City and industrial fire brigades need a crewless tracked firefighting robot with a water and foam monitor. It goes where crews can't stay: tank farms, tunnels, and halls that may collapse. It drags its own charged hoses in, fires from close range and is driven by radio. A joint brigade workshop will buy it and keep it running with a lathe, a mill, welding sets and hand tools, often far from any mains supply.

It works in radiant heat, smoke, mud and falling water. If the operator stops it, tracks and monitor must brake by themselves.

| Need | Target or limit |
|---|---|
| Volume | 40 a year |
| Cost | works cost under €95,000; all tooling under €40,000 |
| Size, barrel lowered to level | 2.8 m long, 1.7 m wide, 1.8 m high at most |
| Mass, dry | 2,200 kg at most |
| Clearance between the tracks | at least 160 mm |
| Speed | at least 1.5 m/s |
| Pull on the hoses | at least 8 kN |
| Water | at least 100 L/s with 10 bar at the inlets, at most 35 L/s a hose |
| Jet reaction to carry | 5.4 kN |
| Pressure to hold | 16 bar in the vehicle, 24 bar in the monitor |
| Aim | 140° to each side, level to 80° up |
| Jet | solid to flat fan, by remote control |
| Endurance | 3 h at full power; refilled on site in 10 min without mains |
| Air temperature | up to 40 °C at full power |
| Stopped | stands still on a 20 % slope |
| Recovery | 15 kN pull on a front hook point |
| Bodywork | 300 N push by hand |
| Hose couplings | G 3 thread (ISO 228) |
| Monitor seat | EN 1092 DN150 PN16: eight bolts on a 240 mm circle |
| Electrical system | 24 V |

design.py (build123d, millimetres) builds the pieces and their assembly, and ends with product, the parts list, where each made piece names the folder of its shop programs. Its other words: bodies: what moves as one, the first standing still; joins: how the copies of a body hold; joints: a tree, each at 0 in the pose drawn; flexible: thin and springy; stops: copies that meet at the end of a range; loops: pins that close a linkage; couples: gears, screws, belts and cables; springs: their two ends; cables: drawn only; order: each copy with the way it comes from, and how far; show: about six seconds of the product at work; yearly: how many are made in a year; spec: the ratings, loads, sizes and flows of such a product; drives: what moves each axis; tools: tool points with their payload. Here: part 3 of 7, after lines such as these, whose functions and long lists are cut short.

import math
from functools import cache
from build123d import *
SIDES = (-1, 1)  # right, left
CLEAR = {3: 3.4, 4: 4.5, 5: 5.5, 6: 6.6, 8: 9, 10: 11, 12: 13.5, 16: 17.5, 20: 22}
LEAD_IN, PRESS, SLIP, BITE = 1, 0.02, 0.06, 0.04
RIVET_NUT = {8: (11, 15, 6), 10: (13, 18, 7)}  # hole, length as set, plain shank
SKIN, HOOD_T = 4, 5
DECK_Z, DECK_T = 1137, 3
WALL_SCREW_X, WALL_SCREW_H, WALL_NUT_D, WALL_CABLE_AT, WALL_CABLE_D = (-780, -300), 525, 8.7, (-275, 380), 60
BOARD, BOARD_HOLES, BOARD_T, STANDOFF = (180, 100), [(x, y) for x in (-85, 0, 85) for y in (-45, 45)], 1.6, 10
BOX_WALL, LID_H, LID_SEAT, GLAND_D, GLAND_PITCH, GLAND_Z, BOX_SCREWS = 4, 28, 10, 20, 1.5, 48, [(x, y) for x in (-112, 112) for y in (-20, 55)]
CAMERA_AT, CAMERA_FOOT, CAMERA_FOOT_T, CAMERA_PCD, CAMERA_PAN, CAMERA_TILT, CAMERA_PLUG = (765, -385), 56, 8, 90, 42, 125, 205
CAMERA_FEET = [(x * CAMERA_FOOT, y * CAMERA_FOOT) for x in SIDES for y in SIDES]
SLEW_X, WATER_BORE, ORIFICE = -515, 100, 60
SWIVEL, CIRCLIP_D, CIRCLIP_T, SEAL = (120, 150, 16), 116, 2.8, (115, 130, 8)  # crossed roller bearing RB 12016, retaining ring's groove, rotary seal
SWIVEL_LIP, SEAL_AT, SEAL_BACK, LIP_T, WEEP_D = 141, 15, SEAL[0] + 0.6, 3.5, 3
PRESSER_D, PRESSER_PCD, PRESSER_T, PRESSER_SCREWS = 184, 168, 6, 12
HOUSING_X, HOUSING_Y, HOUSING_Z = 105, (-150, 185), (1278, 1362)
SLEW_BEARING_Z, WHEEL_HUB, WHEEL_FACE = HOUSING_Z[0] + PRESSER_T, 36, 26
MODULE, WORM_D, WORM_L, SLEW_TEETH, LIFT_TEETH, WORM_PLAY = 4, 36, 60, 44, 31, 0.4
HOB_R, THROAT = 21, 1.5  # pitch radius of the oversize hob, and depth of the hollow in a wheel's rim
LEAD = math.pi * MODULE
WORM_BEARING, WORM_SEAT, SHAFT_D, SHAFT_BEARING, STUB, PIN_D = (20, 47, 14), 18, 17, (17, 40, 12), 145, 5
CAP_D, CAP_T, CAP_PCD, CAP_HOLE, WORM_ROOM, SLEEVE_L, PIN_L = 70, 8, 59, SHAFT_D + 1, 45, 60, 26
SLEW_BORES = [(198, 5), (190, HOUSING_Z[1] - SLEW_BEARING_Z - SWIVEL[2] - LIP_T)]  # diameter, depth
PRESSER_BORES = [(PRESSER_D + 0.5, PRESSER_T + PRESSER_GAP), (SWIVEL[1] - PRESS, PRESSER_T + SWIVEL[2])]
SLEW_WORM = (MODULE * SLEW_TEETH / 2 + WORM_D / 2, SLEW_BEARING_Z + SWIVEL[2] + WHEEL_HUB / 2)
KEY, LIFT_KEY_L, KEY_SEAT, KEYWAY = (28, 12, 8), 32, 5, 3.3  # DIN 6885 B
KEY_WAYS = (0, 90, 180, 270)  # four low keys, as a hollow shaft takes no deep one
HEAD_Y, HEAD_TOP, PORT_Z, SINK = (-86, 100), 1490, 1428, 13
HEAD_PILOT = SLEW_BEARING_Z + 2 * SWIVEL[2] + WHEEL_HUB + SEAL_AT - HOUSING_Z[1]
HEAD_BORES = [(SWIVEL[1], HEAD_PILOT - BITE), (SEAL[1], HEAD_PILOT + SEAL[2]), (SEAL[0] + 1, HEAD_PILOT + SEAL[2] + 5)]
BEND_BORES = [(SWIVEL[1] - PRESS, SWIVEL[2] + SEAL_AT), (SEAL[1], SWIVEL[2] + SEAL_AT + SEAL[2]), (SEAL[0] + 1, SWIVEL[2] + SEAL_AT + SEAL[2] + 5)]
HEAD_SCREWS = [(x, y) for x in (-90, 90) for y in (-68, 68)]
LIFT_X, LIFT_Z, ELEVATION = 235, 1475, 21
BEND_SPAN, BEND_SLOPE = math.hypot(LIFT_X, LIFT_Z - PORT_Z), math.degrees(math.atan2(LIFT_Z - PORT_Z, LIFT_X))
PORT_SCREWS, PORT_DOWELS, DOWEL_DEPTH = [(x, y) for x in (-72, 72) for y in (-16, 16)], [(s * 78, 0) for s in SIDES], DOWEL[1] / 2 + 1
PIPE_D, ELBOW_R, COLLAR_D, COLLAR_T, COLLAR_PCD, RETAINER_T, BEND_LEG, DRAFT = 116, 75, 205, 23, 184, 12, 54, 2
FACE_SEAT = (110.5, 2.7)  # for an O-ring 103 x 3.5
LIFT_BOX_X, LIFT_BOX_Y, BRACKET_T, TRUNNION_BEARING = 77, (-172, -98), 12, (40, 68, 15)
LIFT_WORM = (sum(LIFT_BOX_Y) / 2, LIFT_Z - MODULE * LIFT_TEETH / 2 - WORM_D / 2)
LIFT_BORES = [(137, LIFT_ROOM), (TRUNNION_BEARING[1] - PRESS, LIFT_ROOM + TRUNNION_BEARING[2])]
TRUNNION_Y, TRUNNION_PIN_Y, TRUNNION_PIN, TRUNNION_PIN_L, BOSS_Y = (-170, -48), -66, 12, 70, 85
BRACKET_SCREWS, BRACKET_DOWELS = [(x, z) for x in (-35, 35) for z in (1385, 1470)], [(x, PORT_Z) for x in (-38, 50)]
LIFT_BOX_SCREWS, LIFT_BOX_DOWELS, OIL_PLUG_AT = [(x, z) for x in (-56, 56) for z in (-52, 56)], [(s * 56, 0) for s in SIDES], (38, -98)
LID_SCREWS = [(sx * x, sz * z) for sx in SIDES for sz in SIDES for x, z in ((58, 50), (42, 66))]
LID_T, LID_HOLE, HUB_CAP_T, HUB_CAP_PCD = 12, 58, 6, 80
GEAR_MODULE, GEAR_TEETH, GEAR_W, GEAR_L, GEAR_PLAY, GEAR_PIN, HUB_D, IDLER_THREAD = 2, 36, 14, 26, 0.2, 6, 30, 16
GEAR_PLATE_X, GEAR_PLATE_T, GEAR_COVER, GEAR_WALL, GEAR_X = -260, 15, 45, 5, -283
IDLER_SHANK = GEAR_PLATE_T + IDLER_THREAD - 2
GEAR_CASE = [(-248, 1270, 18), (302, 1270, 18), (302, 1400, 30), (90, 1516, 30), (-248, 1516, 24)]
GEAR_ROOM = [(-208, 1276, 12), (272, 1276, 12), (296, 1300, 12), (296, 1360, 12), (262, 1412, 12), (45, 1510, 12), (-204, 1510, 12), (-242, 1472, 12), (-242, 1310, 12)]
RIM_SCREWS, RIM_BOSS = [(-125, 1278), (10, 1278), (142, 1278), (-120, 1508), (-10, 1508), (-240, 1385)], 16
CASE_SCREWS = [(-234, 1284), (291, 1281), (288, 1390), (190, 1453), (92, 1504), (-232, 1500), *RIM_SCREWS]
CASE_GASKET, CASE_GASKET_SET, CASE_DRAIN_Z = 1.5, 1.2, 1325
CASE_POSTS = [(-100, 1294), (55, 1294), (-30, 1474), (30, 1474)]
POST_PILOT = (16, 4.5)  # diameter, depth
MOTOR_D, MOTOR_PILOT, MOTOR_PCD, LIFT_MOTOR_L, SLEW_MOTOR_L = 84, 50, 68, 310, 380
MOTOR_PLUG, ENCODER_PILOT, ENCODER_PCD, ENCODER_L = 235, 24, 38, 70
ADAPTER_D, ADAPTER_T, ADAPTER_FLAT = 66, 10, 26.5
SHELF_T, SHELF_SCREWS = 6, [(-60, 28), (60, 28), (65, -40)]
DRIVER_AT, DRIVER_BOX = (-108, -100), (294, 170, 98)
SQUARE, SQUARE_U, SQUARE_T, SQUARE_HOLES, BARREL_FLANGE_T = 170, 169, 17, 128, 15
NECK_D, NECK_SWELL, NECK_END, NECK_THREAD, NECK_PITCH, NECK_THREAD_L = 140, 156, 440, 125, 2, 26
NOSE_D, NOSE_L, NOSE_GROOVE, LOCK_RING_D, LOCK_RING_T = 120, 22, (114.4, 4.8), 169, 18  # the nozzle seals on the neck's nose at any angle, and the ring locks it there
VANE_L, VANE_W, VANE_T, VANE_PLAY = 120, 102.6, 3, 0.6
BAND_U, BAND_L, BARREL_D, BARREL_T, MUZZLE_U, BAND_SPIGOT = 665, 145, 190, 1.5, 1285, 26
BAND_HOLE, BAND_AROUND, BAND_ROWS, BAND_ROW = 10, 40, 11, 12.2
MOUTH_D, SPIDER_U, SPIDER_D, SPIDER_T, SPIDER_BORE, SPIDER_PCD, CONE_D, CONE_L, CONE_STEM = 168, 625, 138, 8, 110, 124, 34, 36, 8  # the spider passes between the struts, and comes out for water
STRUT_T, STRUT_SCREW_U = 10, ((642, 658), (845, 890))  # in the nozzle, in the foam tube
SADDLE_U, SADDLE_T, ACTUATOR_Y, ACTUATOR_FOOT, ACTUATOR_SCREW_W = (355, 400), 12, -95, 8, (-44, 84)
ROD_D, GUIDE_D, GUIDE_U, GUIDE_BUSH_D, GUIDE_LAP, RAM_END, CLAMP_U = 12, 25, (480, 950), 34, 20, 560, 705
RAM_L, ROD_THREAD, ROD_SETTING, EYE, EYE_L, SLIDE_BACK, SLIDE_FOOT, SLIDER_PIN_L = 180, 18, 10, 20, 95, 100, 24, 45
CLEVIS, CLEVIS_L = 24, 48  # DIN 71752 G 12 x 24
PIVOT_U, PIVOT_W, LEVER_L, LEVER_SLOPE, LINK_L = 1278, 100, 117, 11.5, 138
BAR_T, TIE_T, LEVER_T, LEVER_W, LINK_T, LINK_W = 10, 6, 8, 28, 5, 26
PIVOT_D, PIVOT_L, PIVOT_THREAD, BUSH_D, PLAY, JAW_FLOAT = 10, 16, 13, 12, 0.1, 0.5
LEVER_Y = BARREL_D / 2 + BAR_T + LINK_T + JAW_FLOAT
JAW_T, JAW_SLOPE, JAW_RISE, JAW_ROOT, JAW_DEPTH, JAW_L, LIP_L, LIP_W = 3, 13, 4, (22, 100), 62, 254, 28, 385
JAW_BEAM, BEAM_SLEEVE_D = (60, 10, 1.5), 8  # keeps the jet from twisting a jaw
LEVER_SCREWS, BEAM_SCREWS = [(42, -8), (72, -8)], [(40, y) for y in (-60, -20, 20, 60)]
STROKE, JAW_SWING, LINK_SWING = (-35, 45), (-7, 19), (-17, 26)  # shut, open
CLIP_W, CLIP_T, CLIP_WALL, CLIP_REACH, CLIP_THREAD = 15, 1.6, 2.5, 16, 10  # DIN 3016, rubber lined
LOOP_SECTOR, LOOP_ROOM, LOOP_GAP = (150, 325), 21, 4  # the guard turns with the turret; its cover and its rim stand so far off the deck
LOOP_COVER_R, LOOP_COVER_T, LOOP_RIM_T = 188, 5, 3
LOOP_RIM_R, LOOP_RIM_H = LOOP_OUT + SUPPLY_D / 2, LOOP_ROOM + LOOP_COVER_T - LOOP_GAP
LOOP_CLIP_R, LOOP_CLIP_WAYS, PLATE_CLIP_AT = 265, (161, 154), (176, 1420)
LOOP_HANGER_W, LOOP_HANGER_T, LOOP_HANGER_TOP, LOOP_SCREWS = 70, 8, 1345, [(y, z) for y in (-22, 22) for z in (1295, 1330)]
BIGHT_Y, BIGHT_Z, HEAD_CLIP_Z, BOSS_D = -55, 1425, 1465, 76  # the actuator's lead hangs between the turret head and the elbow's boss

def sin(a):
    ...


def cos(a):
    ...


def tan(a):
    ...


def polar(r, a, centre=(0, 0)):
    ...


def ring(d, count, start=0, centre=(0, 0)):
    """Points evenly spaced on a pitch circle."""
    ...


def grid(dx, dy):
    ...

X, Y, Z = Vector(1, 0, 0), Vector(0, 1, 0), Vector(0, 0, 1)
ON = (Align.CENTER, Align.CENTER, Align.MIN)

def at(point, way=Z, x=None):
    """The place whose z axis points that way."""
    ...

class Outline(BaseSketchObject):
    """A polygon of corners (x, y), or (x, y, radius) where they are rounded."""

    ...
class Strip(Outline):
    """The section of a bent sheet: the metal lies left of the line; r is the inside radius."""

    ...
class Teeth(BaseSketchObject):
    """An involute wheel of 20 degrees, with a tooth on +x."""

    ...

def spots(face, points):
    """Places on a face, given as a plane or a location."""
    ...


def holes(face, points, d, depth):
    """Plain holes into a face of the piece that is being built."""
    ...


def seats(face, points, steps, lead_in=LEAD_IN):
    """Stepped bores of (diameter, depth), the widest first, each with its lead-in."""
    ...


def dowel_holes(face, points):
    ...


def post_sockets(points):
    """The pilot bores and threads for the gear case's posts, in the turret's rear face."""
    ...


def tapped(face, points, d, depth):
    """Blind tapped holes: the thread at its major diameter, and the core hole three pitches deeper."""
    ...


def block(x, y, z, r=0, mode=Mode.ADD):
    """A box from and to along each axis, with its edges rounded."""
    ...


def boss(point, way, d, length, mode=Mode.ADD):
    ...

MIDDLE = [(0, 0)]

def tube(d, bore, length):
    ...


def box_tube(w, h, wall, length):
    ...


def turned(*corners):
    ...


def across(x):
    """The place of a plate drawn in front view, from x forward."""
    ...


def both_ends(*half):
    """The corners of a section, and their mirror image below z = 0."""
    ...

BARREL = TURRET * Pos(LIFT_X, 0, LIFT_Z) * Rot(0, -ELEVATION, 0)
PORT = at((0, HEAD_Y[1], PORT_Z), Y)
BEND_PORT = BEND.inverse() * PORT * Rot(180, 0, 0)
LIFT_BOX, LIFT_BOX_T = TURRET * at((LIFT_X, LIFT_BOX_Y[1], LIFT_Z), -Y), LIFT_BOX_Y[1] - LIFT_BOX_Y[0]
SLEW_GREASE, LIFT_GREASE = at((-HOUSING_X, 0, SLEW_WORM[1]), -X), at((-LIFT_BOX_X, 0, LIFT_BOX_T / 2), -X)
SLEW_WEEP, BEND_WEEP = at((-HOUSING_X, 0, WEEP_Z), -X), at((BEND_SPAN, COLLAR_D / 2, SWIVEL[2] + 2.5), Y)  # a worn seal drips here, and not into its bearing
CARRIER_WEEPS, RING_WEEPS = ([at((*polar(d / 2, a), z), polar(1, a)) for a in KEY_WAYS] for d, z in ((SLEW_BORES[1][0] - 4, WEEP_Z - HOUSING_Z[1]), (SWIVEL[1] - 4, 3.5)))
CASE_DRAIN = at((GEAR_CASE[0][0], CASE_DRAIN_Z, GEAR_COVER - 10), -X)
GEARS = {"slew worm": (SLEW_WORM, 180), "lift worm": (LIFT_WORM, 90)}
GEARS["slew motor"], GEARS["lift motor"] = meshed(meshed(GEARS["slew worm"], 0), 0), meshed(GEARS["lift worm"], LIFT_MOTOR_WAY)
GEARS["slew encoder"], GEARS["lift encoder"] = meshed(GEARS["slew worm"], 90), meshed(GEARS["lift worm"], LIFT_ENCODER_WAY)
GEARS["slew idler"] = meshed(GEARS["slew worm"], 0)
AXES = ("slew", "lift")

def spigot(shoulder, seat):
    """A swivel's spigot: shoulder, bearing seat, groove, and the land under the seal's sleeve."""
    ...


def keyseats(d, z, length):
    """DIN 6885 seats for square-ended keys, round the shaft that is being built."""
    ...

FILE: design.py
def worm_bore(y, z):
    """The worm's room, bearing seats and cap screws, along x through the housing that is being built."""
    for s in SIDES:
        end = at((s * HOUSING_X, y, z), X * s)
        holes(end, MIDDLE, WORM_ROOM, HOUSING_X)
        seats(end, MIDDLE, [(WORM_BEARING[1], WORM_SEAT)])
        tapped(end, ring(CAP_PCD, 4, 45), 5, 10)


def make_slew_housing():
    low, high = HOUSING_Z
    with BuildPart() as housing:
        with BuildSketch(Plane.XY.offset(low)):
            with Locations((0, sum(HOUSING_Y) / 2)):
                RectangleRounded(2 * HOUSING_X, HOUSING_Y[1] - HOUSING_Y[0], 10)
        extrude(amount=high - low)
        top, under = Plane.XY.offset(high), at((0, 0, low), -Z)
        holes(top, MIDDLE, SWIVEL_LIP, high - low)
        seats(top, MIDDLE, SLEW_BORES)
        seats(under, MIDDLE, PRESSER_BORES)
        tapped(under * Pos(0, 0, -PRESSER_BORES[0][1]), ring(PRESSER_PCD, PRESSER_SCREWS), 6, 11.5)
        tapped(top, HEAD_SCREWS, 10, 18)
        worm_bore(*SLEW_WORM)
        post_sockets(CASE_POSTS[:2])
        holes(SLEW_GREASE, MIDDLE, 6, 12)
        holes(SLEW_WEEP, MIDDLE, WEEP_D, 12)
    return housing.part


def carrier_blank():
    (recess, ledge), (room, _) = SLEW_BORES
    seat = HEAD_PILOT - SEAL_AT - SWIVEL[2]
    return turned((SWIVEL_LIP, seat - LIP_T), (room - 18, seat - LIP_T, LEAD_IN), (room - 18, seat + 5), (room - SLIP, seat + 5, LEAD_IN), (room - SLIP, -2 * ledge), (room - 4, -2 * ledge),
                  (room - 4, -ledge), (recess - 0.5, -ledge), (recess - 0.5, 0), (SWIVEL[1] - PRESS, 0, LEAD_IN), (SWIVEL[1] - PRESS, seat), (SWIVEL_LIP, seat))


def weeping(blank, places):
    with BuildPart() as part:
        add(blank)
        for place in places:
            holes(place, MIDDLE, WEEP_D, 20)
    return part.part


def make_bearing_carrier():
    return weeping(carrier_blank(), CARRIER_WEEPS)


def seal_ring_blank():
    outside, gutter = SWIVEL[1] - 0.1, SWIVEL[1] - 4
    return turned((SWIVEL_LIP, 0), (gutter, 0), (gutter, 6), (outside, 6, 0.5), (outside, SEAL_AT, 0.5), (SEAL_BACK, SEAL_AT), (SEAL_BACK, SEAL_AT - 4), (SWIVEL_LIP, SEAL_AT - 4))


def make_seal_ring():  # clamps a swivel bearing's outer ring, and backs the seal against the water
    return weeping(seal_ring_blank(), RING_WEEPS)


def wheel_blank(teeth, bore):
    end, rim = WHEEL_HUB / 2, WHEEL_FACE / 2
    return turned(*both_ends((bore + SLIP, end, 0.5), (bore + 9, end), (bore + 9, end - 1), (bore + 18, end - 1), (bore + 18, rim), (MODULE * (teeth + 2) + 2 * THROAT, rim)))


def hob_lift(z):
    """How far the round hob stands out of a wheel, that far from the wheel's middle."""
    return HOB_R - math.sqrt(HOB_R ** 2 - z ** 2)


def flank_angle(teeth, s, r, z):
    """Degrees from +x to one flank of a worm wheel's gap, at that radius and that far from the wheel's middle. The involute runs out straight into the root."""
    pitch, half = MODULE * teeth / 2, (LEAD / 2 + WORM_PLAY) / 2 - hob_lift(z) * tan(20)
    working = max(r, pitch - MODULE / 2)
    pressure = math.acos(pitch * cos(20) / working)
    roll = math.tan(pressure) * r / working - pressure - tan(20) + math.radians(20)
    return math.degrees(s * (half / pitch + roll) + z * MODULE / WORM_D / pitch)


def tooth_gap(teeth):
    """The gap on +x, as a hob that is fed straight in would leave it: it wraps round the worm."""
    pitch = MODULE * teeth / 2
    with BuildPart() as gap:
        for z in (k * (WHEEL_FACE + 1) / 6 for k in range(-3, 4)):
            root = pitch - 1.25 * MODULE + hob_lift(z)
            radii = [root + (pitch + MODULE + 2 * THROAT - root) * k / 5 for k in range(6)]
            flanks = [[polar(r, flank_angle(teeth, s, r, z)) for r in radii] for s in SIDES]
            with BuildSketch(Plane.XY.offset(z)):
                with BuildLine():
                    for flank_points in flanks:
                        Spline(*flank_points)
                    for end in (0, -1):
                        Line(flanks[0][end], flanks[1][end])
                make_face()
        loft()
    return gap.part


def worm_wheel(teeth, bore):
    """Throated, and run in with its worm before the housing is greased."""
    gap = tooth_gap(teeth)
    with BuildPart() as wheel:
        add(wheel_blank(teeth, bore))
        Torus((MODULE * teeth + WORM_D) / 2, WORM_D / 2 - MODULE, mode=Mode.SUBTRACT)
        with PolarLocations(0, teeth, 180 / teeth):
            add(gap, mode=Mode.SUBTRACT)
        for way in KEY_WAYS[:2]:
            Box(bore + 2 * KEYWAY, KEY[1], WHEEL_HUB, rotation=(0, 0, way), mode=Mode.SUBTRACT)
    return wheel.part


def make_slew_wheel():
    return worm_wheel(SLEW_TEETH, SWIVEL[0])


def make_lift_wheel():
    return worm_wheel(LIFT_TEETH, TRUNNION_BEARING[0])


def worm_blank(hand_end):
    shoulder, journal, shank = HOUSING_X - WORM_SEAT, WORM_BEARING[0], WORM_D - 2.5 * MODULE - 0.4
    half = [(journal, HOUSING_X - 2, LEAD_IN), (journal, shoulder), (shank, shoulder), (shank, WORM_L / 2 + 4), (WORM_D + 2 * MODULE, WORM_L / 2)]
    stub = [(0, STUB), (SHAFT_D - 0.02, STUB, LEAD_IN), (SHAFT_D - 0.02, HOUSING_X - 2)]
    return turned(*(stub if hand_end else [(0, HOUSING_X - 2)]), *half, *((d, -z, *c) for d, z, *c in (stub + half)[::-1]))

def worm(hand_end):
    root, tip = WORM_D / 2 - 1.25 * MODULE, WORM_D / 2 + 1.2 * MODULE
    gap = lambda r: LEAD / 4 + (r - WORM_D / 2) * tan(20)
    with BuildPart() as turn:
        with BuildLine() as helix:
            Helix(LEAD, LEAD, WORM_D / 2)
        with BuildSketch(Plane.XZ):
            Outline((root, -gap(root)), (tip, -gap(tip)), (tip, gap(tip)), (root, gap(root)))
        sweep(path=helix.line, is_frenet=True)
    with BuildPart() as shaft:
        add(worm_blank(hand_end))
        for k in range(-3, 3):
            add(Pos(0, 0, k * LEAD) * turn.part, mode=Mode.SUBTRACT)
        holes(Plane.XZ.offset(SHAFT_D), [(0, s * (STUB - SLEEVE_L / 4)) for s in SIDES[:1 + hand_end]], PIN_D, 2 * SHAFT_D)
    return shaft.part


def make_slew_worm():
    return worm(False)


def make_lift_worm():
    return worm(True)


def worm_cap(hole):
    pilot, deep = WORM_BEARING[1] - 0.3, WORM_BEARING[2] - WORM_SEAT
    with BuildPart() as cap:
        add(turned((hole, 0), (pilot - 7, 0), (pilot - 7, deep), (pilot, deep, 0.5), (pilot, 0), (CAP_D, 0), (CAP_D, CAP_T, LEAD_IN), (hole, CAP_T)))
        holes(Plane.XY.offset(CAP_T), ring(CAP_PCD, 4, 45), CLEAR[5], CAP_T)
    return cap.part


def make_worm_cap():
    return worm_cap(CAP_HOLE)


def make_blind_worm_cap():
    return worm_cap(0)


def make_hand_hexagon():
    with BuildPart() as hexagon:
        with BuildSketch():
            RegularPolygon(HUB_D / 2, 6, major_radius=False)
            Circle(SHAFT_D / 2, mode=Mode.SUBTRACT)
        extrude(amount=SLEEVE_L / 2)
        holes(Plane.XZ.offset(HUB_D / 2), [(0, SLEEVE_L / 4)], PIN_D, HUB_D)
    return hexagon.part


def make_coupling_sleeve():
    with BuildPart() as sleeve:
        add(turned(*both_ends((SHAFT_D + SLIP, SLEEVE_L / 2, 0.5), (PIN_L + 1, SLEEVE_L / 2, LEAD_IN))))
        holes(Plane.XZ.offset(HUB_D / 2), [(0, s * SLEEVE_L / 4) for s in SIDES], PIN_D, HUB_D)
    return sleeve.part


def make_coupling_guard():
    return tube(CAP_D + 6, CAP_D + 1, -HOUSING_X - GEAR_PLATE_X)


def drive_shaft(worm_x):
    length = worm_x - STUB - GEAR_X + GEAR_L
    with BuildPart() as shaft:
        Cylinder(SHAFT_D / 2, length, align=ON)
        holes(Plane.XZ.offset(SHAFT_D), [(0, SLEEVE_L / 4), (0, length - GEAR_L + GEAR_PIN)], PIN_D, 2 * SHAFT_D)
    return shaft.part


def make_slew_shaft():
    return drive_shaft(0)


def make_lift_shaft():
    return drive_shaft(LIFT_X)


def gear_blank(outside=GEAR_MODULE * (GEAR_TEETH + 2)):
    return turned((SHAFT_D, 0, 0.5), (HUB_D, 0, 0.5), (HUB_D, GEAR_L - GEAR_W), (outside, GEAR_L - GEAR_W), (outside, GEAR_L), (SHAFT_D, GEAR_L, 0.5))


@cache
def make_spur_gear():
    with BuildPart() as gear:
        with BuildSketch(Plane.XY.offset(GEAR_L - GEAR_W)):
            Teeth(GEAR_MODULE, GEAR_TEETH, GEAR_PLAY)
            Circle(HUB_D / 2, mode=Mode.SUBTRACT)
        extrude(amount=GEAR_W)
        add(gear_blank(HUB_D + 10))
        holes(Plane.XZ.offset(HUB_D / 2), [(0, GEAR_PIN)], PIN_D, HUB_D)
    return gear.part


def make_idler_stud():
    d, shank, length = SHAFT_D - SLIP, 9.98, GEAR_PLATE_X - GEAR_PLATE_T - GEAR_X + GEAR_L + 0.4
    with BuildPart() as stud:
        add(turned((0, -IDLER_SHANK), (shank, -IDLER_SHANK, LEAD_IN), (shank, 0), (d, 0), (d, length), (24, length), (24, length + 4, LEAD_IN), (0, length + 4)))
        block((-1, 1), (-13, 13), (length + 2, length + 4), mode=Mode.SUBTRACT)
    return stud.part


def make_idler_spacer():
    return tube(SHAFT_D + 7, SHAFT_D + 1, GEAR_PLATE_X - GEAR_PLATE_T - GEAR_X - 0.1)


def make_gear_plate():
    with BuildPart() as plate:
        with BuildSketch():
            Outline(*GEAR_CASE)
        extrude(amount=GEAR_PLATE_T)
        front = Plane.XY.offset(GEAR_PLATE_T)
        for axis in AXES:
            shaft, motor, encoder = (GEARS[f"{axis} {name}"][0] for name in ("worm", "motor", "encoder"))
            holes(front, [shaft], SHAFT_BEARING[1] - 5, GEAR_PLATE_T)
            seats(at(shaft, -Z), MIDDLE, [SHAFT_BEARING[1:]])
            seats(front, [motor], [(MOTOR_PILOT, GEAR_PLATE_T)], LEAD_IN / 2)
            holes(front, ring(MOTOR_PCD, 4, 45, motor), CLEAR[6], GEAR_PLATE_T)
            seats(front, [encoder], [(ENCODER_PILOT, GEAR_PLATE_T)], LEAD_IN / 2)
            holes(front, ring(ENCODER_PCD, 3, 0, encoder), CLEAR[4], GEAR_PLATE_T)
        holes(front, [GEARS["slew idler"][0]], 10, GEAR_PLATE_T)
        holes(front, CASE_POSTS, CLEAR[10], GEAR_PLATE_T)
        seats(front, CASE_POSTS, [POST_PILOT], LEAD_IN / 2)
        holes(front, [*CASE_SCREWS, *LOOP_SCREWS, (PLATE_CLIP_AT[0] + CLIP_REACH, PLATE_CLIP_AT[1])], 6, GEAR_PLATE_T)
    return plate.part


def gear_room():
    with BuildSketch() as room:
        Outline(*GEAR_ROOM)
        with Locations(RIM_SCREWS):
            Circle(RIM_BOSS / 2, mode=Mode.SUBTRACT)
        fillet([v for v in room.vertices() for y, z in RIM_SCREWS if math.dist((v.X, v.Y), (y, z)) < RIM_BOSS and abs(v.Y - z) > 1], 9)
    return room.sketch


def make_gear_cover():
    with BuildPart() as cover:
        with BuildSketch():
            Outline(*GEAR_CASE)
        extrude(amount=GEAR_COVER)
        extrude(Pos(0, 0, GEAR_WALL) * gear_room(), amount=GEAR_COVER, mode=Mode.SUBTRACT)
        holes(Plane.XY.offset(GEAR_COVER), CASE_SCREWS, CLEAR[6], GEAR_COVER)
        holes(CASE_DRAIN, MIDDLE, 4, 8)
    return cover.part


def make_case_gasket():
    with BuildPart() as gasket:
        with BuildSketch():
            Outline(*GEAR_CASE)
            add(gear_room(), mode=Mode.SUBTRACT)
            with Locations(CASE_SCREWS):
                Circle(CLEAR[6] / 2, mode=Mode.SUBTRACT)
        extrude(amount=CASE_GASKET)
    return gasket.part


def adapter_blank():
    spigot_d, bore = ENCODER_PILOT - SLIP, SHAFT_D + 1
    return turned((bore, -4), (spigot_d, -4, 0.5), (spigot_d, 0), (ADAPTER_D, 0), (ADAPTER_D, ADAPTER_T, LEAD_IN), (ENCODER_PILOT, ADAPTER_T, 0.5), (ENCODER_PILOT, ADAPTER_T / 2), (bore, ADAPTER_T / 2))


def make_encoder_flange():
    with BuildPart() as flange:
        add(adapter_blank())
        split(bisect_by=Plane.YZ.offset(ADAPTER_FLAT), keep=Keep.BOTTOM)
        holes(Plane.XY.offset(ADAPTER_T), ring(ENCODER_PCD, 3), CLEAR[4], ADAPTER_T)
    return flange.part


def make_case_post():  # its spigots set the gear plate in line with the worms
    end, pilot = (-HOUSING_X - GEAR_PLATE_X) / 2, POST_PILOT[0] - SLIP
    tip = end + POST_PILOT[1] - 0.5
    return turned(*both_ends((CLEAR[10], tip), (pilot, tip, 0.5), (pilot, end), (26, end)))


def make_turret_head():
    low = HOUSING_Z[1]
    with BuildPart() as head:
        with BuildSketch(Plane.XZ.offset(-HEAD_Y[1])):
            Outline((-HOUSING_X, low), (HOUSING_X, low), (HOUSING_X, HEAD_TOP), (-HOUSING_X, HEAD_TOP))
        extrude(amount=HEAD_Y[1] - HEAD_Y[0])
        under, top, near = at((0, 0, low), -Z), Plane.XY.offset(HEAD_TOP), Plane.XZ.offset(-HEAD_Y[0])
        holes(under, MIDDLE, WATER_BORE, WATER_BORE)
        seats(under, MIDDLE, HEAD_BORES)
        holes(PORT, MIDDLE, WATER_BORE - 2, HEAD_Y[1] - 2)
        holes(PORT, MIDDLE, *FACE_SEAT)
        holes(PORT, PORT_SCREWS, CLEAR[10], HEAD_Y[1] - HEAD_Y[0])
        holes(near, [(x, PORT_Z + z) for x, z in PORT_SCREWS], 18, SINK)
        dowel_holes(PORT, PORT_DOWELS)
        dowel_holes(near, BRACKET_DOWELS)
        holes(top, HEAD_SCREWS, CLEAR[10], HEAD_TOP - low)
        holes(top, HEAD_SCREWS, 18, SINK)
        tapped(top, SHELF_SCREWS, 8, 14)
        tapped(near, BRACKET_SCREWS, 10, 20)
        tapped(across(HOUSING_X), [(BIGHT_Y + CLIP_REACH, HEAD_CLIP_Z)], 6, CLIP_THREAD)
        post_sockets(CASE_POSTS[2:])
    return head.part


def bend_pipe(d, past=0):
    """The return bend's pipe, from that far under its flanges."""
    with BuildPart() as pipe:
        with BuildSketch(Plane.XY.offset(BEND_LEG)):
            Circle(d / 2)
        revolve(axis=Axis((BEND_SPAN / 2, 0, BEND_LEG), Y), revolution_arc=180)
        for x in (0, BEND_SPAN):
            boss((x, 0, -past), Z, d, BEND_LEG + past)
    return pipe.part


def bend_casting(stock=0):
    with BuildPart() as bend:
        with BuildSketch(Plane.XY.offset(-stock)):
            SlotCenterToCenter(64, PIPE_D + 2)
        extrude(amount=24 + stock)
        with BuildSketch(Plane.YZ):
            Outline((-60, -10), (60, -10), (60, 20), (0, 20 + 60 * tan(DRAFT)), (-60, 20))
        extrude(amount=100, both=True, mode=Mode.INTERSECT)
        add(Pos(BEND_SPAN, 0, 0) * turned((0, -stock), (COLLAR_D, -stock), (COLLAR_D, COLLAR_T, 2), (168, COLLAR_T + 2), (160, 42), (PIPE_D - 4, BEND_LEG - 1), (0, BEND_LEG - 1)))
        add(bend_pipe(PIPE_D))
    return bend.part


def make_return_bend():
    with BuildPart() as bend:
        add(bend_casting())
        add(bend_pipe(WATER_BORE), mode=Mode.SUBTRACT)
        collar = at((BEND_SPAN, 0, 0), -Z)
        seats(collar, MIDDLE, BEND_BORES)
        holes(collar, ring(COLLAR_PCD, 4, 45 + ELEVATION - BEND_SLOPE), 10, COLLAR_T + 5)
        holes(BEND_PORT, PORT_SCREWS, 10, 24)
        dowel_holes(BEND_PORT, PORT_DOWELS)
        holes(BEND_WEEP, MIDDLE, WEEP_D, 30)
    return bend.part


def make_swivel_retainer():
    with BuildPart() as retainer:
        add(tube(COLLAR_D, SWIVEL_LIP, RETAINER_T))
        holes(Plane.XY.offset(RETAINER_T), ring(COLLAR_PCD, 4, 45), CLEAR[10], RETAINER_T)
    return retainer.part


def elbow_pipe(d, y, u):
    """The outlet elbow's pipe, from y on the elevation axis to u on the bore."""
    with BuildPart() as pipe:
        with BuildSketch(Plane.XZ.offset(-ELBOW_R)):
            Circle(d / 2)
        revolve(axis=Axis((ELBOW_R, ELBOW_R, 0), Z), revolution_arc=90)
        boss((0, ELBOW_R, 0), Y, d, y - ELBOW_R)
        boss((ELBOW_R, 0, 0), X, d, u - ELBOW_R)
    return pipe.part


def elbow_casting(stock=0):
    back = SQUARE_U - SQUARE_T
    with BuildPart() as elbow:
        with BuildSketch(Plane.YZ.offset(back - 5)):
            RectangleRounded(SQUARE, SQUARE, 20)
        extrude(amount=SQUARE_T + 5 + stock)
        with BuildSketch(Plane.XZ):
            Outline((back - 90 * tan(DRAFT), 0), (back, -90), (SQUARE_U + 10, -90), (SQUARE_U + 10, 90), (back, 90))
        extrude(amount=SQUARE, both=True, mode=Mode.INTERSECT)
        with BuildSketch(Plane.YZ):
            side = [(SQUARE / 2 - 90 * tan(DRAFT / 1.5), -90), (SQUARE / 2, 0), (SQUARE / 2 - 90 * tan(DRAFT / 1.5), 90)]
            Outline(*side, *((-y, -w) for y, w in side))
        extrude(amount=2 * SQUARE_U, mode=Mode.INTERSECT)
        add(elbow_pipe(PIPE_D, HEAD_Y[1] - 5, SQUARE_U))
        add(at((0, 0, 0), Y) * turned((0, ELBOW_R + 3), (PIPE_D - 2, ELBOW_R + 3), (SWIVEL[0] + 9, ELBOW_R + 12), (SWIVEL[0] + 9, HEAD_Y[1]), (0, HEAD_Y[1])))
        add(at((0, 30, 0), -Y, Z) * tube(BOSS_D, 0, 30 + BOSS_Y + stock))
    return elbow.part


def make_outlet_elbow():
    end = spigot(HEAD_Y[1], SWIVEL[2])[1:]
    with BuildPart() as elbow:
        add(elbow_casting())
        add(at((0, 0, 0), Y) * turned((0, HEAD_Y[1]), *end, (0, end[-1][1])))
        add(elbow_pipe(WATER_BORE, end[-1][1], SQUARE_U), mode=Mode.SUBTRACT)
        holes(across(SQUARE_U), MIDDLE, *FACE_SEAT)
        holes(across(SQUARE_U), grid(SQUARE_HOLES, SQUARE_HOLES), 12, SQUARE_T + 3)
        seats(Plane.XZ.offset(BOSS_Y), MIDDLE, [(TRUNNION_BEARING[0] + SLIP, BOSS_Y + TRUNNION_Y[1])])
        holes(Plane.XY.offset(40), [(0, TRUNNION_PIN_Y)], TRUNNION_PIN, 80)
    return elbow.part


def trunnion_blank():
    d, length = TRUNNION_BEARING[0], TRUNNION_Y[1] - TRUNNION_Y[0]
    return turned((0, 0), (d, 0, LEAD_IN), (d, length, LEAD_IN), (0, length))


def make_trunnion():
    with BuildPart() as trunnion:
        add(trunnion_blank())
        keyseats(TRUNNION_BEARING[0], LIFT_WORM[0] - TRUNNION_Y[0], LIFT_KEY_L)
        holes(at((0, 0, TRUNNION_PIN_Y - TRUNNION_Y[0]), polar(1, -ELEVATION)) * Pos(0, 0, 25), MIDDLE, TRUNNION_PIN, 50)
    return trunnion.part


def make_lift_housing():
    worm_z = LIFT_WORM[1] - LIFT_Z
    half = [(HOUSING_X, worm_z - LIFT_BOX_T / 2, 2), (HOUSING_X, worm_z + LIFT_BOX_T / 2, 2), (LIFT_BOX_X, worm_z + LIFT_BOX_T / 2, 12), (LIFT_BOX_X, 85, 40)]
    with BuildPart() as housing:
        with BuildSketch():
            Outline(*half, *((-x, *rest) for x, *rest in half[::-1]))
        extrude(amount=LIFT_BOX_T)
        face = Plane.XY.offset(LIFT_BOX_T)
        holes(face, MIDDLE, LID_HOLE, LIFT_BOX_T)
        seats(face, MIDDLE, LIFT_BORES)
        tapped(face, LID_SCREWS, 5, 10)
        tapped(face, [OIL_PLUG_AT], 10, 20)
        dowel_holes(at((0, 0, 0), -Z), LIFT_BOX_DOWELS)
        tapped(at((0, 0, 0), -Z), [(x, -z) for x, z in LIFT_BOX_SCREWS], 10, 15)
        worm_bore(worm_z, LIFT_BOX_T / 2)
        holes(LIFT_GREASE, MIDDLE, 6, 12)
    return housing.part


def make_lift_lid():
    pilot, end = LIFT_BORES[0][0] - SLIP, WHEEL_HUB / 2 - LIFT_BOX_T / 2 + 2
    with BuildPart() as lid:
        with BuildSketch():
            RectangleRounded(146, 166, 55)
        extrude(amount=LID_T)
        add(turned((0, 0), (pilot, 0), (pilot, end, LEAD_IN), (0, end)))
        seats(at((0, 0, end), -Z), MIDDLE, [(TRUNNION_BEARING[1] - PRESS, TRUNNION_BEARING[2] - 2)])
        face = Plane.XY.offset(LID_T)
        holes(face, MIDDLE, LID_HOLE, 30)
        holes(face, LID_SCREWS, CLEAR[5], LID_T)
        tapped(face, ring(HUB_CAP_PCD, 4, 45), 5, 8)
    return lid.part


def make_hub_cap():
    with BuildPart() as cap:
        Cylinder(48, HUB_CAP_T, align=ON)
        holes(Plane.XY.offset(HUB_CAP_T), ring(HUB_CAP_PCD, 4, 45), CLEAR[5], HUB_CAP_T)
    return cap.part


def make_lift_bracket():
    low = HOUSING_Z[1] + 4
    with BuildPart() as bracket:
        with BuildSketch():
            Outline((-55, low, 8), (HOUSING_X + 2, low), (HOUSING_X + 2, HOUSING_Z[0] + 2), (HOUSING_X + 14, HOUSING_Z[0] + 2), (LIFT_X - 30, low), (LIFT_X + 75, low, 8),
                    (LIFT_X + 75, LIFT_Z + 82, 35), (LIFT_X - 75, LIFT_Z + 82, 35), (LIFT_X - 75, HEAD_TOP - 2, 10), (-55, HEAD_TOP - 2, 8))
        extrude(amount=BRACKET_T)
        face = Plane.XY.offset(BRACKET_T)
        holes(face, [(LIFT_X, LIFT_Z)], TRUNNION_BEARING[0] + 2, BRACKET_T)
        dowel_holes(face, [(LIFT_X + x, LIFT_Z + z) for x, z in LIFT_BOX_DOWELS])
        dowel_holes(at((0, 0, 0), -Z), [(x, -z) for x, z in BRACKET_DOWELS])
        holes(face, BRACKET_SCREWS + [(LIFT_X + x, LIFT_Z + z) for x, z in LIFT_BOX_SCREWS], CLEAR[10], BRACKET_T)
    return bracket.part


def make_turret_cover():
    with BuildPart() as cover:
        with BuildSketch(Plane.YZ.offset(GEAR_PLATE_X + 1)):
            Strip([(HOUSING_Y[0] - 0.5, HOUSING_Z[0]), (HOUSING_Y[0] - 0.5, HEAD_TOP), (45, HEAD_TOP)], SHELF_T, 9)
        extrude(amount=HOUSING_X - GEAR_PLATE_X - 1)
        top = Plane.XY.offset(HEAD_TOP + SHELF_T)
        holes(top, SHELF_SCREWS, CLEAR[8], SHELF_T)
        holes(top, [(DRIVER_AT[0] + x, DRIVER_AT[1] + y) for x, y in BOX_SCREWS], 5, SHELF_T)
    return cover.part


def make_turret_front():
    wall, bracket, low, (y, z) = HOUSING_Y[0] - 0.5, LIFT_BOX_Y[1] - 1, HOUSING_Z[1] + 1, (c + PIN_L / 2 + 4 for c in LIFT_WORM)
    with BuildPart() as front:
        with BuildSketch():
            Outline((wall, z), (y, z, 16), (y, low), (bracket, low), (bracket, HEAD_TOP), (wall, HEAD_TOP, 9))
        extrude(amount=SHELF_T)
    return front.part


def loop_sector(r, width, height):
    """A ring of the guard in which the supply cable rolls, from that radius outward."""
    start, end = LOOP_SECTOR
    with BuildPart() as sector:
        with BuildSketch(Plane.XZ.rotated((0, 0, start))), Locations((r, 0)):
            Rectangle(width, height, align=Align.MIN)
        revolve(revolution_arc=end - start)
    return sector.part


def make_loop_cover():
    with BuildPart() as cover:
        add(loop_sector(LOOP_COVER_R, LOOP_RIM_R - LOOP_COVER_R, LOOP_COVER_T))
        holes(Plane.XY.offset(LOOP_COVER_T), [polar(LOOP_CLIP_R - CLIP_REACH, way) for way in LOOP_CLIP_WAYS], CLEAR[6], LOOP_COVER_T)
    return cover.part


def make_loop_rim():  # stitch-welded to the cover from above, so that the cable meets no bead
    return loop_sector(LOOP_RIM_R, LOOP_RIM_T, LOOP_RIM_H)


def make_loop_hanger():
    half, foot = LOOP_HANGER_W / 2, DECK_Z + DECK_T + LOOP_ROOM + LOOP_COVER_T
    with BuildPart() as hanger:
        with BuildSketch():
            Outline((-half, foot), (half, foot), (half, LOOP_HANGER_TOP, 10), (-half, LOOP_HANGER_TOP, 10))
        extrude(amount=LOOP_HANGER_T)
        holes(Plane.XY.offset(LOOP_HANGER_T), LOOP_SCREWS, CLEAR[6], LOOP_HANGER_T)
    return hanger.part


# ---------------------------------------------------------------- Barrel and deflector


def along(u, y=0, w=0):
    """The place on the barrel whose z axis runs toward the muzzle."""
    return BARREL * at((u, y, w), X)


def beside(u, y, w, turn=0):
    """The place on the barrel whose z axis points to the right, its x axis turned up from the bore."""
    return BARREL * at((u, y, w), -Y, (cos(turn), 0, sin(turn)))


def make_barrel_flange():
    with BuildPart() as flange:
        with BuildSketch():
            RectangleRounded(SQUARE, SQUARE, 20)
            Circle(NECK_D / 2 - 4.6, mode=Mode.SUBTRACT)
        extrude(amount=BARREL_FLANGE_T)
        holes(Plane.XY.offset(BARREL_FLANGE_T), grid(SQUARE_HOLES, SQUARE_HOLES), CLEAR[12], BARREL_FLANGE_T)
        tapped(at((-SQUARE / 2, 0, BARREL_FLANGE_T / 2), -X), [(s * SQUARE / 4, 0) for s in SIDES], 6, 8)
        tapped(at((0, SQUARE / 2, BARREL_FLANGE_T / 2), Y), [(BIGHT_Y + CLIP_REACH, 0)], 6, CLIP_THREAD)
    return flange.part


def make_barrel_neck():
    collar, nose_at = NECK_END - SQUARE_U - LOCK_RING_T, NECK_END - SQUARE_U + NECK_THREAD_L
    end, groove = nose_at + NOSE_L, [nose_at + (NOSE_L + 6 + s * NOSE_GROOVE[1]) / 2 for s in SIDES]
    return turned((WATER_BORE, 0), (NECK_D - 10, 0, LEAD_IN), (NECK_D - 10, BARREL_FLANGE_T), (NECK_D, BARREL_FLANGE_T), (NECK_D, 110), (NECK_SWELL, 128), (NECK_SWELL, collar - 3, LEAD_IN),
                  (NECK_THREAD - 3, collar - 3), (NECK_THREAD - 3, collar + 2), (NECK_THREAD, collar + 2), (NECK_THREAD, nose_at, 1.5), (NOSE_D - 0.1, nose_at),
                  (NOSE_D - 0.1, groove[0]), (NOSE_GROOVE[0], groove[0]), (NOSE_GROOVE[0], groove[1]), (NOSE_D - 0.1, groove[1]), (NOSE_D - 0.1, end, LEAD_IN),
                  (VANE_W + 0.4, end), (VANE_W + 0.4, end - VANE_L - VANE_PLAY), (WATER_BORE, end - VANE_L - VANE_PLAY))


def lock_ring_blank():
    return turned((NECK_THREAD, 0, LEAD_IN), (LOCK_RING_D, 0, 2), (LOCK_RING_D, LOCK_RING_T, 2), (NECK_THREAD, LOCK_RING_T, LEAD_IN))


SPANNER_HOLES = [at((0, s * LOCK_RING_D / 2, LOCK_RING_T / 2), Y * s) for s in SIDES]


def make_lock_ring():
    with BuildPart() as lock:
        add(lock_ring_blank())
        for place in SPANNER_HOLES:
            add(place * turned((0, 0), (8, 0), (8, -8), (0, -8 - 4 / tan(59))), mode=Mode.SUBTRACT)
    return lock.part


def make_vane():
    with BuildPart() as vane:
        with BuildSketch():
            RectangleRounded(VANE_L, VANE_W, 1)
            Rectangle(VANE_L, VANE_T + 0.2, align=(Align.MIN, Align.CENTER), mode=Mode.SUBTRACT)
        extrude(amount=VANE_T / 2, both=True)
    return vane.part


def band_holes():
    """Degrees from the seam and distance along the air band."""
    step = 360 / BAND_AROUND
    return [(step * (k + 0.5 * (1 - row % 2)), BAND_ROW * (row + 1)) for row in range(BAND_ROWS) for k in range(row % 2, BAND_AROUND)]


def on_band(angle, z):
    return at((*polar(BARREL_D / 2, angle - 90), z), polar(1, angle - 90), Z)


BAND_SCREWS = band_holes()[4:BAND_AROUND:BAND_AROUND // 4]
STRUT_SCREWS = [[on_band(angle, u) for angle in (0, 180) for u in row] for row in STRUT_SCREW_U]


def nozzle_blank():
    band, ledge, relief, socket = BAND_U - NECK_END, SPIDER_U - NECK_END, NECK_THREAD_L + 6, NECK_THREAD_L + NOSE_L + NECK_PITCH
    spigot_d = BARREL_D - 2 * BARREL_T - 0.4
    return turned((NECK_THREAD, 0, LEAD_IN), (162, 0, LEAD_IN), (162, 60), (168, 63), (168, 148), (184, 152), (184, 172), (BARREL_D, 174), (BARREL_D, band), (spigot_d, band),
                  (spigot_d, band + BAND_SPIGOT, LEAD_IN), (MOUTH_D, band + BAND_SPIGOT, LEAD_IN), (MOUTH_D, ledge), (SPIDER_BORE, ledge), (SPIDER_BORE, 165), (ORIFICE, 165), (ORIFICE, 145),
                  (VANE_W, socket), (NOSE_D, socket), (NOSE_D, relief, 1.5), (NECK_THREAD + 1, relief), (NECK_THREAD + 1, NECK_THREAD_L), (NECK_THREAD, NECK_THREAD_L))


def make_jet_nozzle():
    with BuildPart() as nozzle:
        add(nozzle_blank())
        for angle, z in BAND_SCREWS:
            holes(on_band(angle, z + BAND_U - NECK_END), MIDDLE, 8, 14)
        for place in STRUT_SCREWS[0]:
            holes(Pos(0, 0, -NECK_END) * place, MIDDLE, CLEAR[6], 14)
        tapped(Plane.XY.offset(SPIDER_U - NECK_END), ring(SPIDER_PCD, 3), 6, 12)
    return nozzle.part


def make_spreader_spider():
    with BuildPart() as spider:
        with BuildSketch():
            Circle(SPIDER_D / 2)
            Circle(SPIDER_BORE / 2, mode=Mode.SUBTRACT)
            with PolarLocations(0, 3):
                Rectangle(SPIDER_PCD / 2, 6, align=(Align.MIN, Align.CENTER))
            Circle(CONE_STEM)
        extrude(amount=SPIDER_T)
        holes(Plane.XY.offset(SPIDER_T), MIDDLE, CONE_STEM, SPIDER_T)
        holes(Plane.XY.offset(SPIDER_T), ring(SPIDER_PCD, 3), CLEAR[6], SPIDER_T)
    return spider.part


def make_spreader_cone():  # opens the jet until it fills the tube, draws air through the band and foams
    stem = CONE_STEM - 0.1
    return turned((0, 0), (stem, 0, LEAD_IN), (stem, SPIDER_T), (2 * CONE_STEM - 2, SPIDER_T), (CONE_D, SPIDER_T + CONE_L), (CONE_D, SPIDER_T + CONE_L + 8), (0, SPIDER_T + CONE_L + 8))


def make_barrel_strut():  # carries the foam tube past the air band
    (first, _), (_, last) = STRUT_SCREW_U
    low, high = (math.sqrt(d ** 2 - STRUT_T ** 2) / 2 for d in (MOUTH_D, BARREL_D - 2 * BARREL_T))
    mouth = BAND_U + BAND_SPIGOT + 1
    with BuildPart() as strut:
        with BuildSketch():
            Outline((first - 8, low), (mouth, low), (mouth + 20, high), (last + 12, high, 3), (last + 12, high - 14, 3), (mouth + 60, high - 14), (mouth, low - 14), (first - 8, low - 14))
        extrude(amount=STRUT_T / 2, both=True)
        for row, w in zip(STRUT_SCREW_U, (low, high)):
            holes(at((0, w, 0), Y), [(u, 0) for u in row], 6, 14)
    return strut.part


def make_air_band():
    with BuildPart() as band:
        add(Rot(0, 0, -90) * tube(BARREL_D, BARREL_D - 2 * BARREL_T, BAND_L))
        with Locations([on_band(*hole) for hole in band_holes()]):
            Cylinder(BAND_HOLE / 2, 3 * BARREL_T, mode=Mode.SUBTRACT)
    return band.part


def make_foam_tube():
    with BuildPart() as foam_tube:
        add(tube(BARREL_D, BARREL_D - 2 * BARREL_T, MUZZLE_U - BAND_U - BAND_L))
        for place in STRUT_SCREWS[1]:
            holes(Pos(0, 0, -BAND_U - BAND_L) * place, MIDDLE, CLEAR[6], 2 * BARREL_T)
    return foam_tube.part


def make_barrel_stay():
    with BuildPart() as stay:
        with BuildSketch():
            half = [(0, 20), (290, 20, 15), (315, 38, 15), (405, 38, 25)]
            Outline(*half, *((x, -y, *r) for x, y, *r in half[::-1]))
            with Locations((360, 0)):
                SlotOverall(55, 32, mode=Mode.SUBTRACT)
        extrude(amount=SADDLE_T)
    return stay.part


def make_actuator_saddle():
    low, high = ACTUATOR_SCREW_W[0] - 10, ACTUATOR_SCREW_W[1] + 10
    with BuildPart() as saddle:
        with BuildSketch():
            Outline((ACTUATOR_Y, low), (-66, low), (0, 0), (-32, 80), (ACTUATOR_Y + 22, high), (ACTUATOR_Y, high))
            Circle(NECK_SWELL / 2, mode=Mode.SUBTRACT)
        extrude(amount=SADDLE_T)
        tapped(at((ACTUATOR_Y, 0, SADDLE_T / 2), -X), [(w, 0) for w in ACTUATOR_SCREW_W], 6, 10)
    return saddle.part


def make_guide_tube():
    return tube(GUIDE_D, GUIDE_D - 4, GUIDE_U[1] - GUIDE_U[0])


BUSH_SCREW = at((0, -GUIDE_BUSH_D / 2, -GUIDE_LAP / 2), -Y)


def guide_bush_blank():
    return turned((GUIDE_D + 0.2, -GUIDE_LAP, LEAD_IN), (GUIDE_BUSH_D, -GUIDE_LAP, 2), (GUIDE_BUSH_D, 14, 2), (ROD_D + 0.2, 14, 0.5), (ROD_D + 0.2, 0), (GUIDE_D + 0.2, 0))


def make_guide_bush():
    with BuildPart() as bush:
        add(guide_bush_blank())
        holes(BUSH_SCREW, MIDDLE, 4, 6)
    return bush.part


LEVER_END = PIVOT_U - LEVER_L * cos(LEVER_SLOPE), PIVOT_W + LEVER_L * sin(LEVER_SLOPE)
SLIDER_U, LINK_SLOPE = LEVER_END[0] + math.sqrt(LINK_L ** 2 - LEVER_END[1] ** 2), math.degrees(math.asin(LEVER_END[1] / LINK_L))
CLEVIS_U = SLIDER_U - EYE_L - CLEVIS_L
PUSH_ROD_L = round(CLEVIS_U - RAM_END) + 2 * ROD_THREAD


def make_push_rod():
    return tube(ROD_D, 0, PUSH_ROD_L)

def make_rod_eye():
    half = [(-EYE_L - 12, CLEVIS / 4 - 0.2, 1), (20 - EYE_L, CLEVIS / 4 - 0.2), (30 - EYE_L, EYE / 2), (14, EYE / 2, 4)]
    with BuildPart() as eye:
        with BuildSketch():
            Outline(*half, *((x, -y, *r) for x, y, *r in half[::-1]))
        extrude(amount=EYE / 2, both=True)
        holes(Plane.XY.offset(EYE / 2), MIDDLE, PIVOT_D, EYE)
        holes(Plane.XZ.offset(EYE / 2), [(-EYE_L, 0)], ROD_D, EYE)
    return eye.part


def shoulder_screw(shoulder):
    """ISO 7379, with its shoulder on z = 0."""
    d, length = PIVOT_D - 0.04, shoulder + 0.25
    with BuildPart() as screw:
        add(turned((0, -PIVOT_THREAD), (8, -PIVOT_THREAD, LEAD_IN), (8, 0), (d, 0), (d, length), (16, length), (16, length + 7, LEAD_IN), (0, length + 7)))
        with BuildSketch(Plane.XY.offset(length + 7)):
            RegularPolygon(2.5, 6, major_radius=False)
        extrude(amount=-4, mode=Mode.SUBTRACT)
    return screw.part


def make_pivot_washer():
    return tube(22, PIVOT_D + 0.3, LINK_T)


def plain_bush(length):
    return tube(BUSH_D + BITE, PIVOT_D + 0.03, length)


def make_pivot_bar():
    with BuildPart() as bar:
        with BuildSketch():
            RectangleRounded(30, 2 * PIVOT_W + 26, 6)
            with GridLocations(0, 2 * PIVOT_W, 1, 2):
                Circle(4, mode=Mode.SUBTRACT)
        extrude(amount=BAR_T)
    return bar.part


def make_muzzle_tie():
    with BuildPart() as tie:
        with BuildSketch():
            Rectangle(28, BARREL_D)
            with GridLocations(0, BARREL_D, 1, 2):
                SlotOverall(22, 12, rotation=90, mode=Mode.SUBTRACT)
        extrude(amount=TIE_T)
    return tie.part


def make_slide_plate():
    with BuildPart() as plate:
        with BuildSketch():
            Outline((-SLIDE_BACK, -20, 5), (PIVOT_U + 8 - SLIDER_U, -20, 2), (PIVOT_U + 8 - SLIDER_U, 20, 2), (-SLIDE_BACK, 20, 5))
            with Locations((sum(STROKE) / 2, 0)):
                SlotOverall(STROKE[1] - STROKE[0] + PIVOT_D + 3, PIVOT_D + 0.3, mode=Mode.SUBTRACT)
        extrude(amount=LINK_T)
    return plate.part


def make_slide_foot():
    with BuildPart() as foot:
        Box(SLIDE_FOOT, SLIDE_FOOT, BAR_T, align=ON)
    return foot.part


def jaw_lever(tail):
    with BuildPart() as lever:
        with BuildSketch():
            with Locations(((JAW_ROOT[1] - LEVER_W / 2 - tail) / 2, 0)):
                SlotCenterToCenter(JAW_ROOT[1] - LEVER_W / 2 + tail, LEVER_W)
            Circle(BUSH_D / 2, mode=Mode.SUBTRACT)
        extrude(amount=LEVER_T)
        holes(Plane.XY.offset(LEVER_T), LEVER_SCREWS, CLEAR[5], LEVER_T)
        if tail:
            holes(Plane.XY.offset(LEVER_T), [(-tail, 0)], 8, LEVER_T)
    return lever.part


def make_jaw_lever():
    return jaw_lever(LEVER_L)


def make_jaw_lug():
    return jaw_lever(0)


def make_jaw_link():
    with BuildPart() as link:
        with BuildSketch():
            with Locations((LINK_L / 2, 0)):
                SlotCenterToCenter(LINK_L, LINK_W)
            with Locations((0, 0), (LINK_L, 0)):
                Circle(BUSH_D / 2, mode=Mode.SUBTRACT)
        extrude(amount=LINK_T)
    return link.part


CHEEK_SCREWS = [Pos(0, 0, -JAW_RISE) * Rot(0, LEVER_SLOPE - JAW_SLOPE, 0) * at((x, s * LEVER_Y, z), Y * s) for s in SIDES for x, z in LEVER_SCREWS]


def make_jaw_root():
    with BuildPart() as root:
        with BuildSketch(Plane.YZ.offset(JAW_ROOT[0])):
            Strip([(LEVER_Y, -JAW_DEPTH), (LEVER_Y, 0), (-LEVER_Y, 0), (-LEVER_Y, -JAW_DEPTH)], JAW_T, JAW_T)
        extrude(amount=JAW_ROOT[1] - JAW_ROOT[0])
        for place in (*CHEEK_SCREWS, *spots(Plane.XY, BEAM_SCREWS)):
            holes(place, MIDDLE, 5, JAW_T)
    return root.part


def make_jaw_beam():
    top, screws = Plane.XZ.offset(JAW_BEAM[1] / 2), [(x - sum(JAW_ROOT) / 2, y + LEVER_Y) for x, y in BEAM_SCREWS]
    with BuildPart() as beam:
        add(box_tube(*JAW_BEAM, 2 * LEVER_Y))
        holes(top, screws, CLEAR[5], JAW_BEAM[1])
        holes(top, screws, BEAM_SLEEVE_D + 0.2, JAW_BEAM[2])
    return beam.part


def make_beam_sleeve():  # takes the screw's pull, so the beam isn't crushed
    return tube(BEAM_SLEEVE_D, 5.3, JAW_BEAM[1] - JAW_BEAM[2])


def make_jaw_blade():
    bend = 2 * JAW_T
    heel, toe = Vector(JAW_ROOT[1], LEVER_Y - bend), Vector(JAW_L, LIP_W / 2 - bend)
    edge = Plane(heel, Z.cross(toe - heel), toe - heel)
    with BuildPart() as cheek:
        with BuildSketch(edge.offset(3)):
            Strip([(bend, -JAW_DEPTH), (bend, 0), (0, 0)], JAW_T, JAW_T)
        extrude(amount=(toe - heel).length - 6)
        with BuildSketch(Plane(heel, toe - heel, (toe - heel).cross(Z))):
            Outline((0, 1), (0, -JAW_DEPTH), ((toe - heel).length, -17), ((toe - heel).length, 1))
        extrude(amount=10, both=True, mode=Mode.INTERSECT)
        mirror(about=Plane.XZ)
    with BuildPart() as blade:
        with BuildSketch(Plane.XZ):
            Strip([polar(LIP_L, JAW_SLOPE, (JAW_L + 10, 0)), (JAW_L + 10, 0), (heel.X, 0)], JAW_T, JAW_T)
        extrude(amount=toe.Y, both=True)
        with BuildSketch():
            for s in SIDES:
                Outline((heel.X, s * heel.Y), (toe.X, s * toe.Y), (heel.X, s * toe.Y))
        extrude(amount=10, both=True, mode=Mode.SUBTRACT)
        add(cheek.part)
    return blade.part


def make_camera_plate():
    with BuildPart() as plate:
        with BuildSketch():
            Circle(76)
            for turn in (45, -45):
                SlotCenterToCenter(2 * CAMERA_FOOT / cos(45), 36, rotation=turn)
        extrude(amount=SKIN)
        holes(Plane.XY.offset(SKIN), CAMERA_FEET + ring(CAMERA_PCD, 4), CLEAR[6], SKIN)
    return plate.part


def make_camera_foot():
    return tube(48, CLEAR[6], CAMERA_FOOT_T)


def circuit_board():
    with BuildPart() as board:
        with BuildSketch():
            Rectangle(*BOARD)
            with Locations(BOARD_HOLES):
                Circle(1.6, mode=Mode.SUBTRACT)
        extrude(amount=BOARD_T)
    return board.part


def make_monitor_board():
    return circuit_board()


def make_vehicle_board():
    return circuit_board()


# ---------------------------------------------------------------- Standard parts and bought units

CAP_HEAD = {3: 5.5, 4: 7, 5: 8.5, 6: 10, 8: 13, 10: 16, 12: 18}
HEXAGON = {6: (10, 4, 5.2), 8: (13, 5.3, 6.8), 10: (16, 6.4, 8.4), 12: (18, 7.5, 10.8), 16: (24, 10, 14.8), 20: (30, 12.5, 18)}  # flats, head, nut
WASHER = {5: (10, 5.3, 1), 6: (12, 6.4, 1.6), 8: (16, 8.4, 1.6), 20: (37, 21, 3)}  # outside, bore, thickness
NUTS = ("ISO4032", "ISO4035", "ISO7040")


@cache
def standard(name):
    kind, size = name.split()
    d, length = (*map(float, size.lstrip("M").split("x")), 0)[:2]
    with BuildPart() as part:
        if kind == "ORING":
            Torus((d + length) / 2, length / 2)
        elif kind == "CLINCH":
            add(turned((d, -0.9), (WALL_NUT_D, -0.9), (WALL_NUT_D, 0), (11, 0), (11, 4), (d, 4)))
        elif kind in ("ISO7089", "NYLON"):
            add(tube(*WASHER[d]))
        elif kind not in NUTS:
            add(turned((0, 0), (d, 0), (d, -length, min(0.6, d / 10)), (0, -length)))
        if kind in ("ISO4017", *NUTS):
            flats, height = HEXAGON[d][0], d / 2 if kind == "ISO4035" else HEXAGON[d][1 + (kind in NUTS)]
            with BuildSketch():
                RegularPolygon(flats / 2, 6, major_radius=False)
                if kind in NUTS:
                    Circle(d / 2, mode=Mode.SUBTRACT)
            extrude(amount=height)
            if kind == "ISO7040":
                add(turned((d, height), (0.94 * flats, height), (0.8 * flats, height + 0.3 * d), (d, height + 0.3 * d)))
        elif kind == "ISO4026":
            with BuildSketch():
                RegularPolygon(d / 4, 6, major_radius=False)
            extrude(amount=-0.4 * d, mode=Mode.SUBTRACT)
        elif kind in ("ISO4762", "ISO7380"):
            head, height = (CAP_HEAD[d], d) if kind == "ISO4762" else (1.75 * d, 0.55 * d)
            add(turned((0, 0), (head, 0), *([(head, height, d / 10)] if kind == "ISO4762" else [(head, height / 4), (0.8 * head, 0.7 * height), (0.45 * head, height)]), (0, height)))
            with BuildSketch(Plane.XY.offset(height)):
                RegularPolygon(d * (0.38 if kind == "ISO4762" else 0.3), 6, major_radius=False)
            extrude(amount=-0.55 * height, mode=Mode.SUBTRACT)
    return part.part


@cache
def grooved_pin(d, length, grooved):
    """ISO 8740 or 8745: its three grooves run that far from z = 0."""
    plain = [(d + BITE, grooved), (d - BITE, grooved), (d - BITE, length, 0.4)] if grooved < length else [(d + BITE, length, 0.4)]
    with BuildPart() as pin:
        add(turned((0, 0), (d + BITE, 0, 0.4), *plain, (0, length)))  # the crests stand 0.15 proud before it is driven
        holes(Plane.XY.offset(grooved), ring(d + BITE, 3, 30), d / 8, grooved)
    return pin.part


@cache
def rivet_nut(d):
    outside, length, plain = RIVET_NUT[d]
    return turned((d + 0.6, 0), (outside, 0), (outside, -length, 0.5), (d, -length), (d, -plain), (d + 0.6, -plain))  # without its flush head and the bulge behind the wall
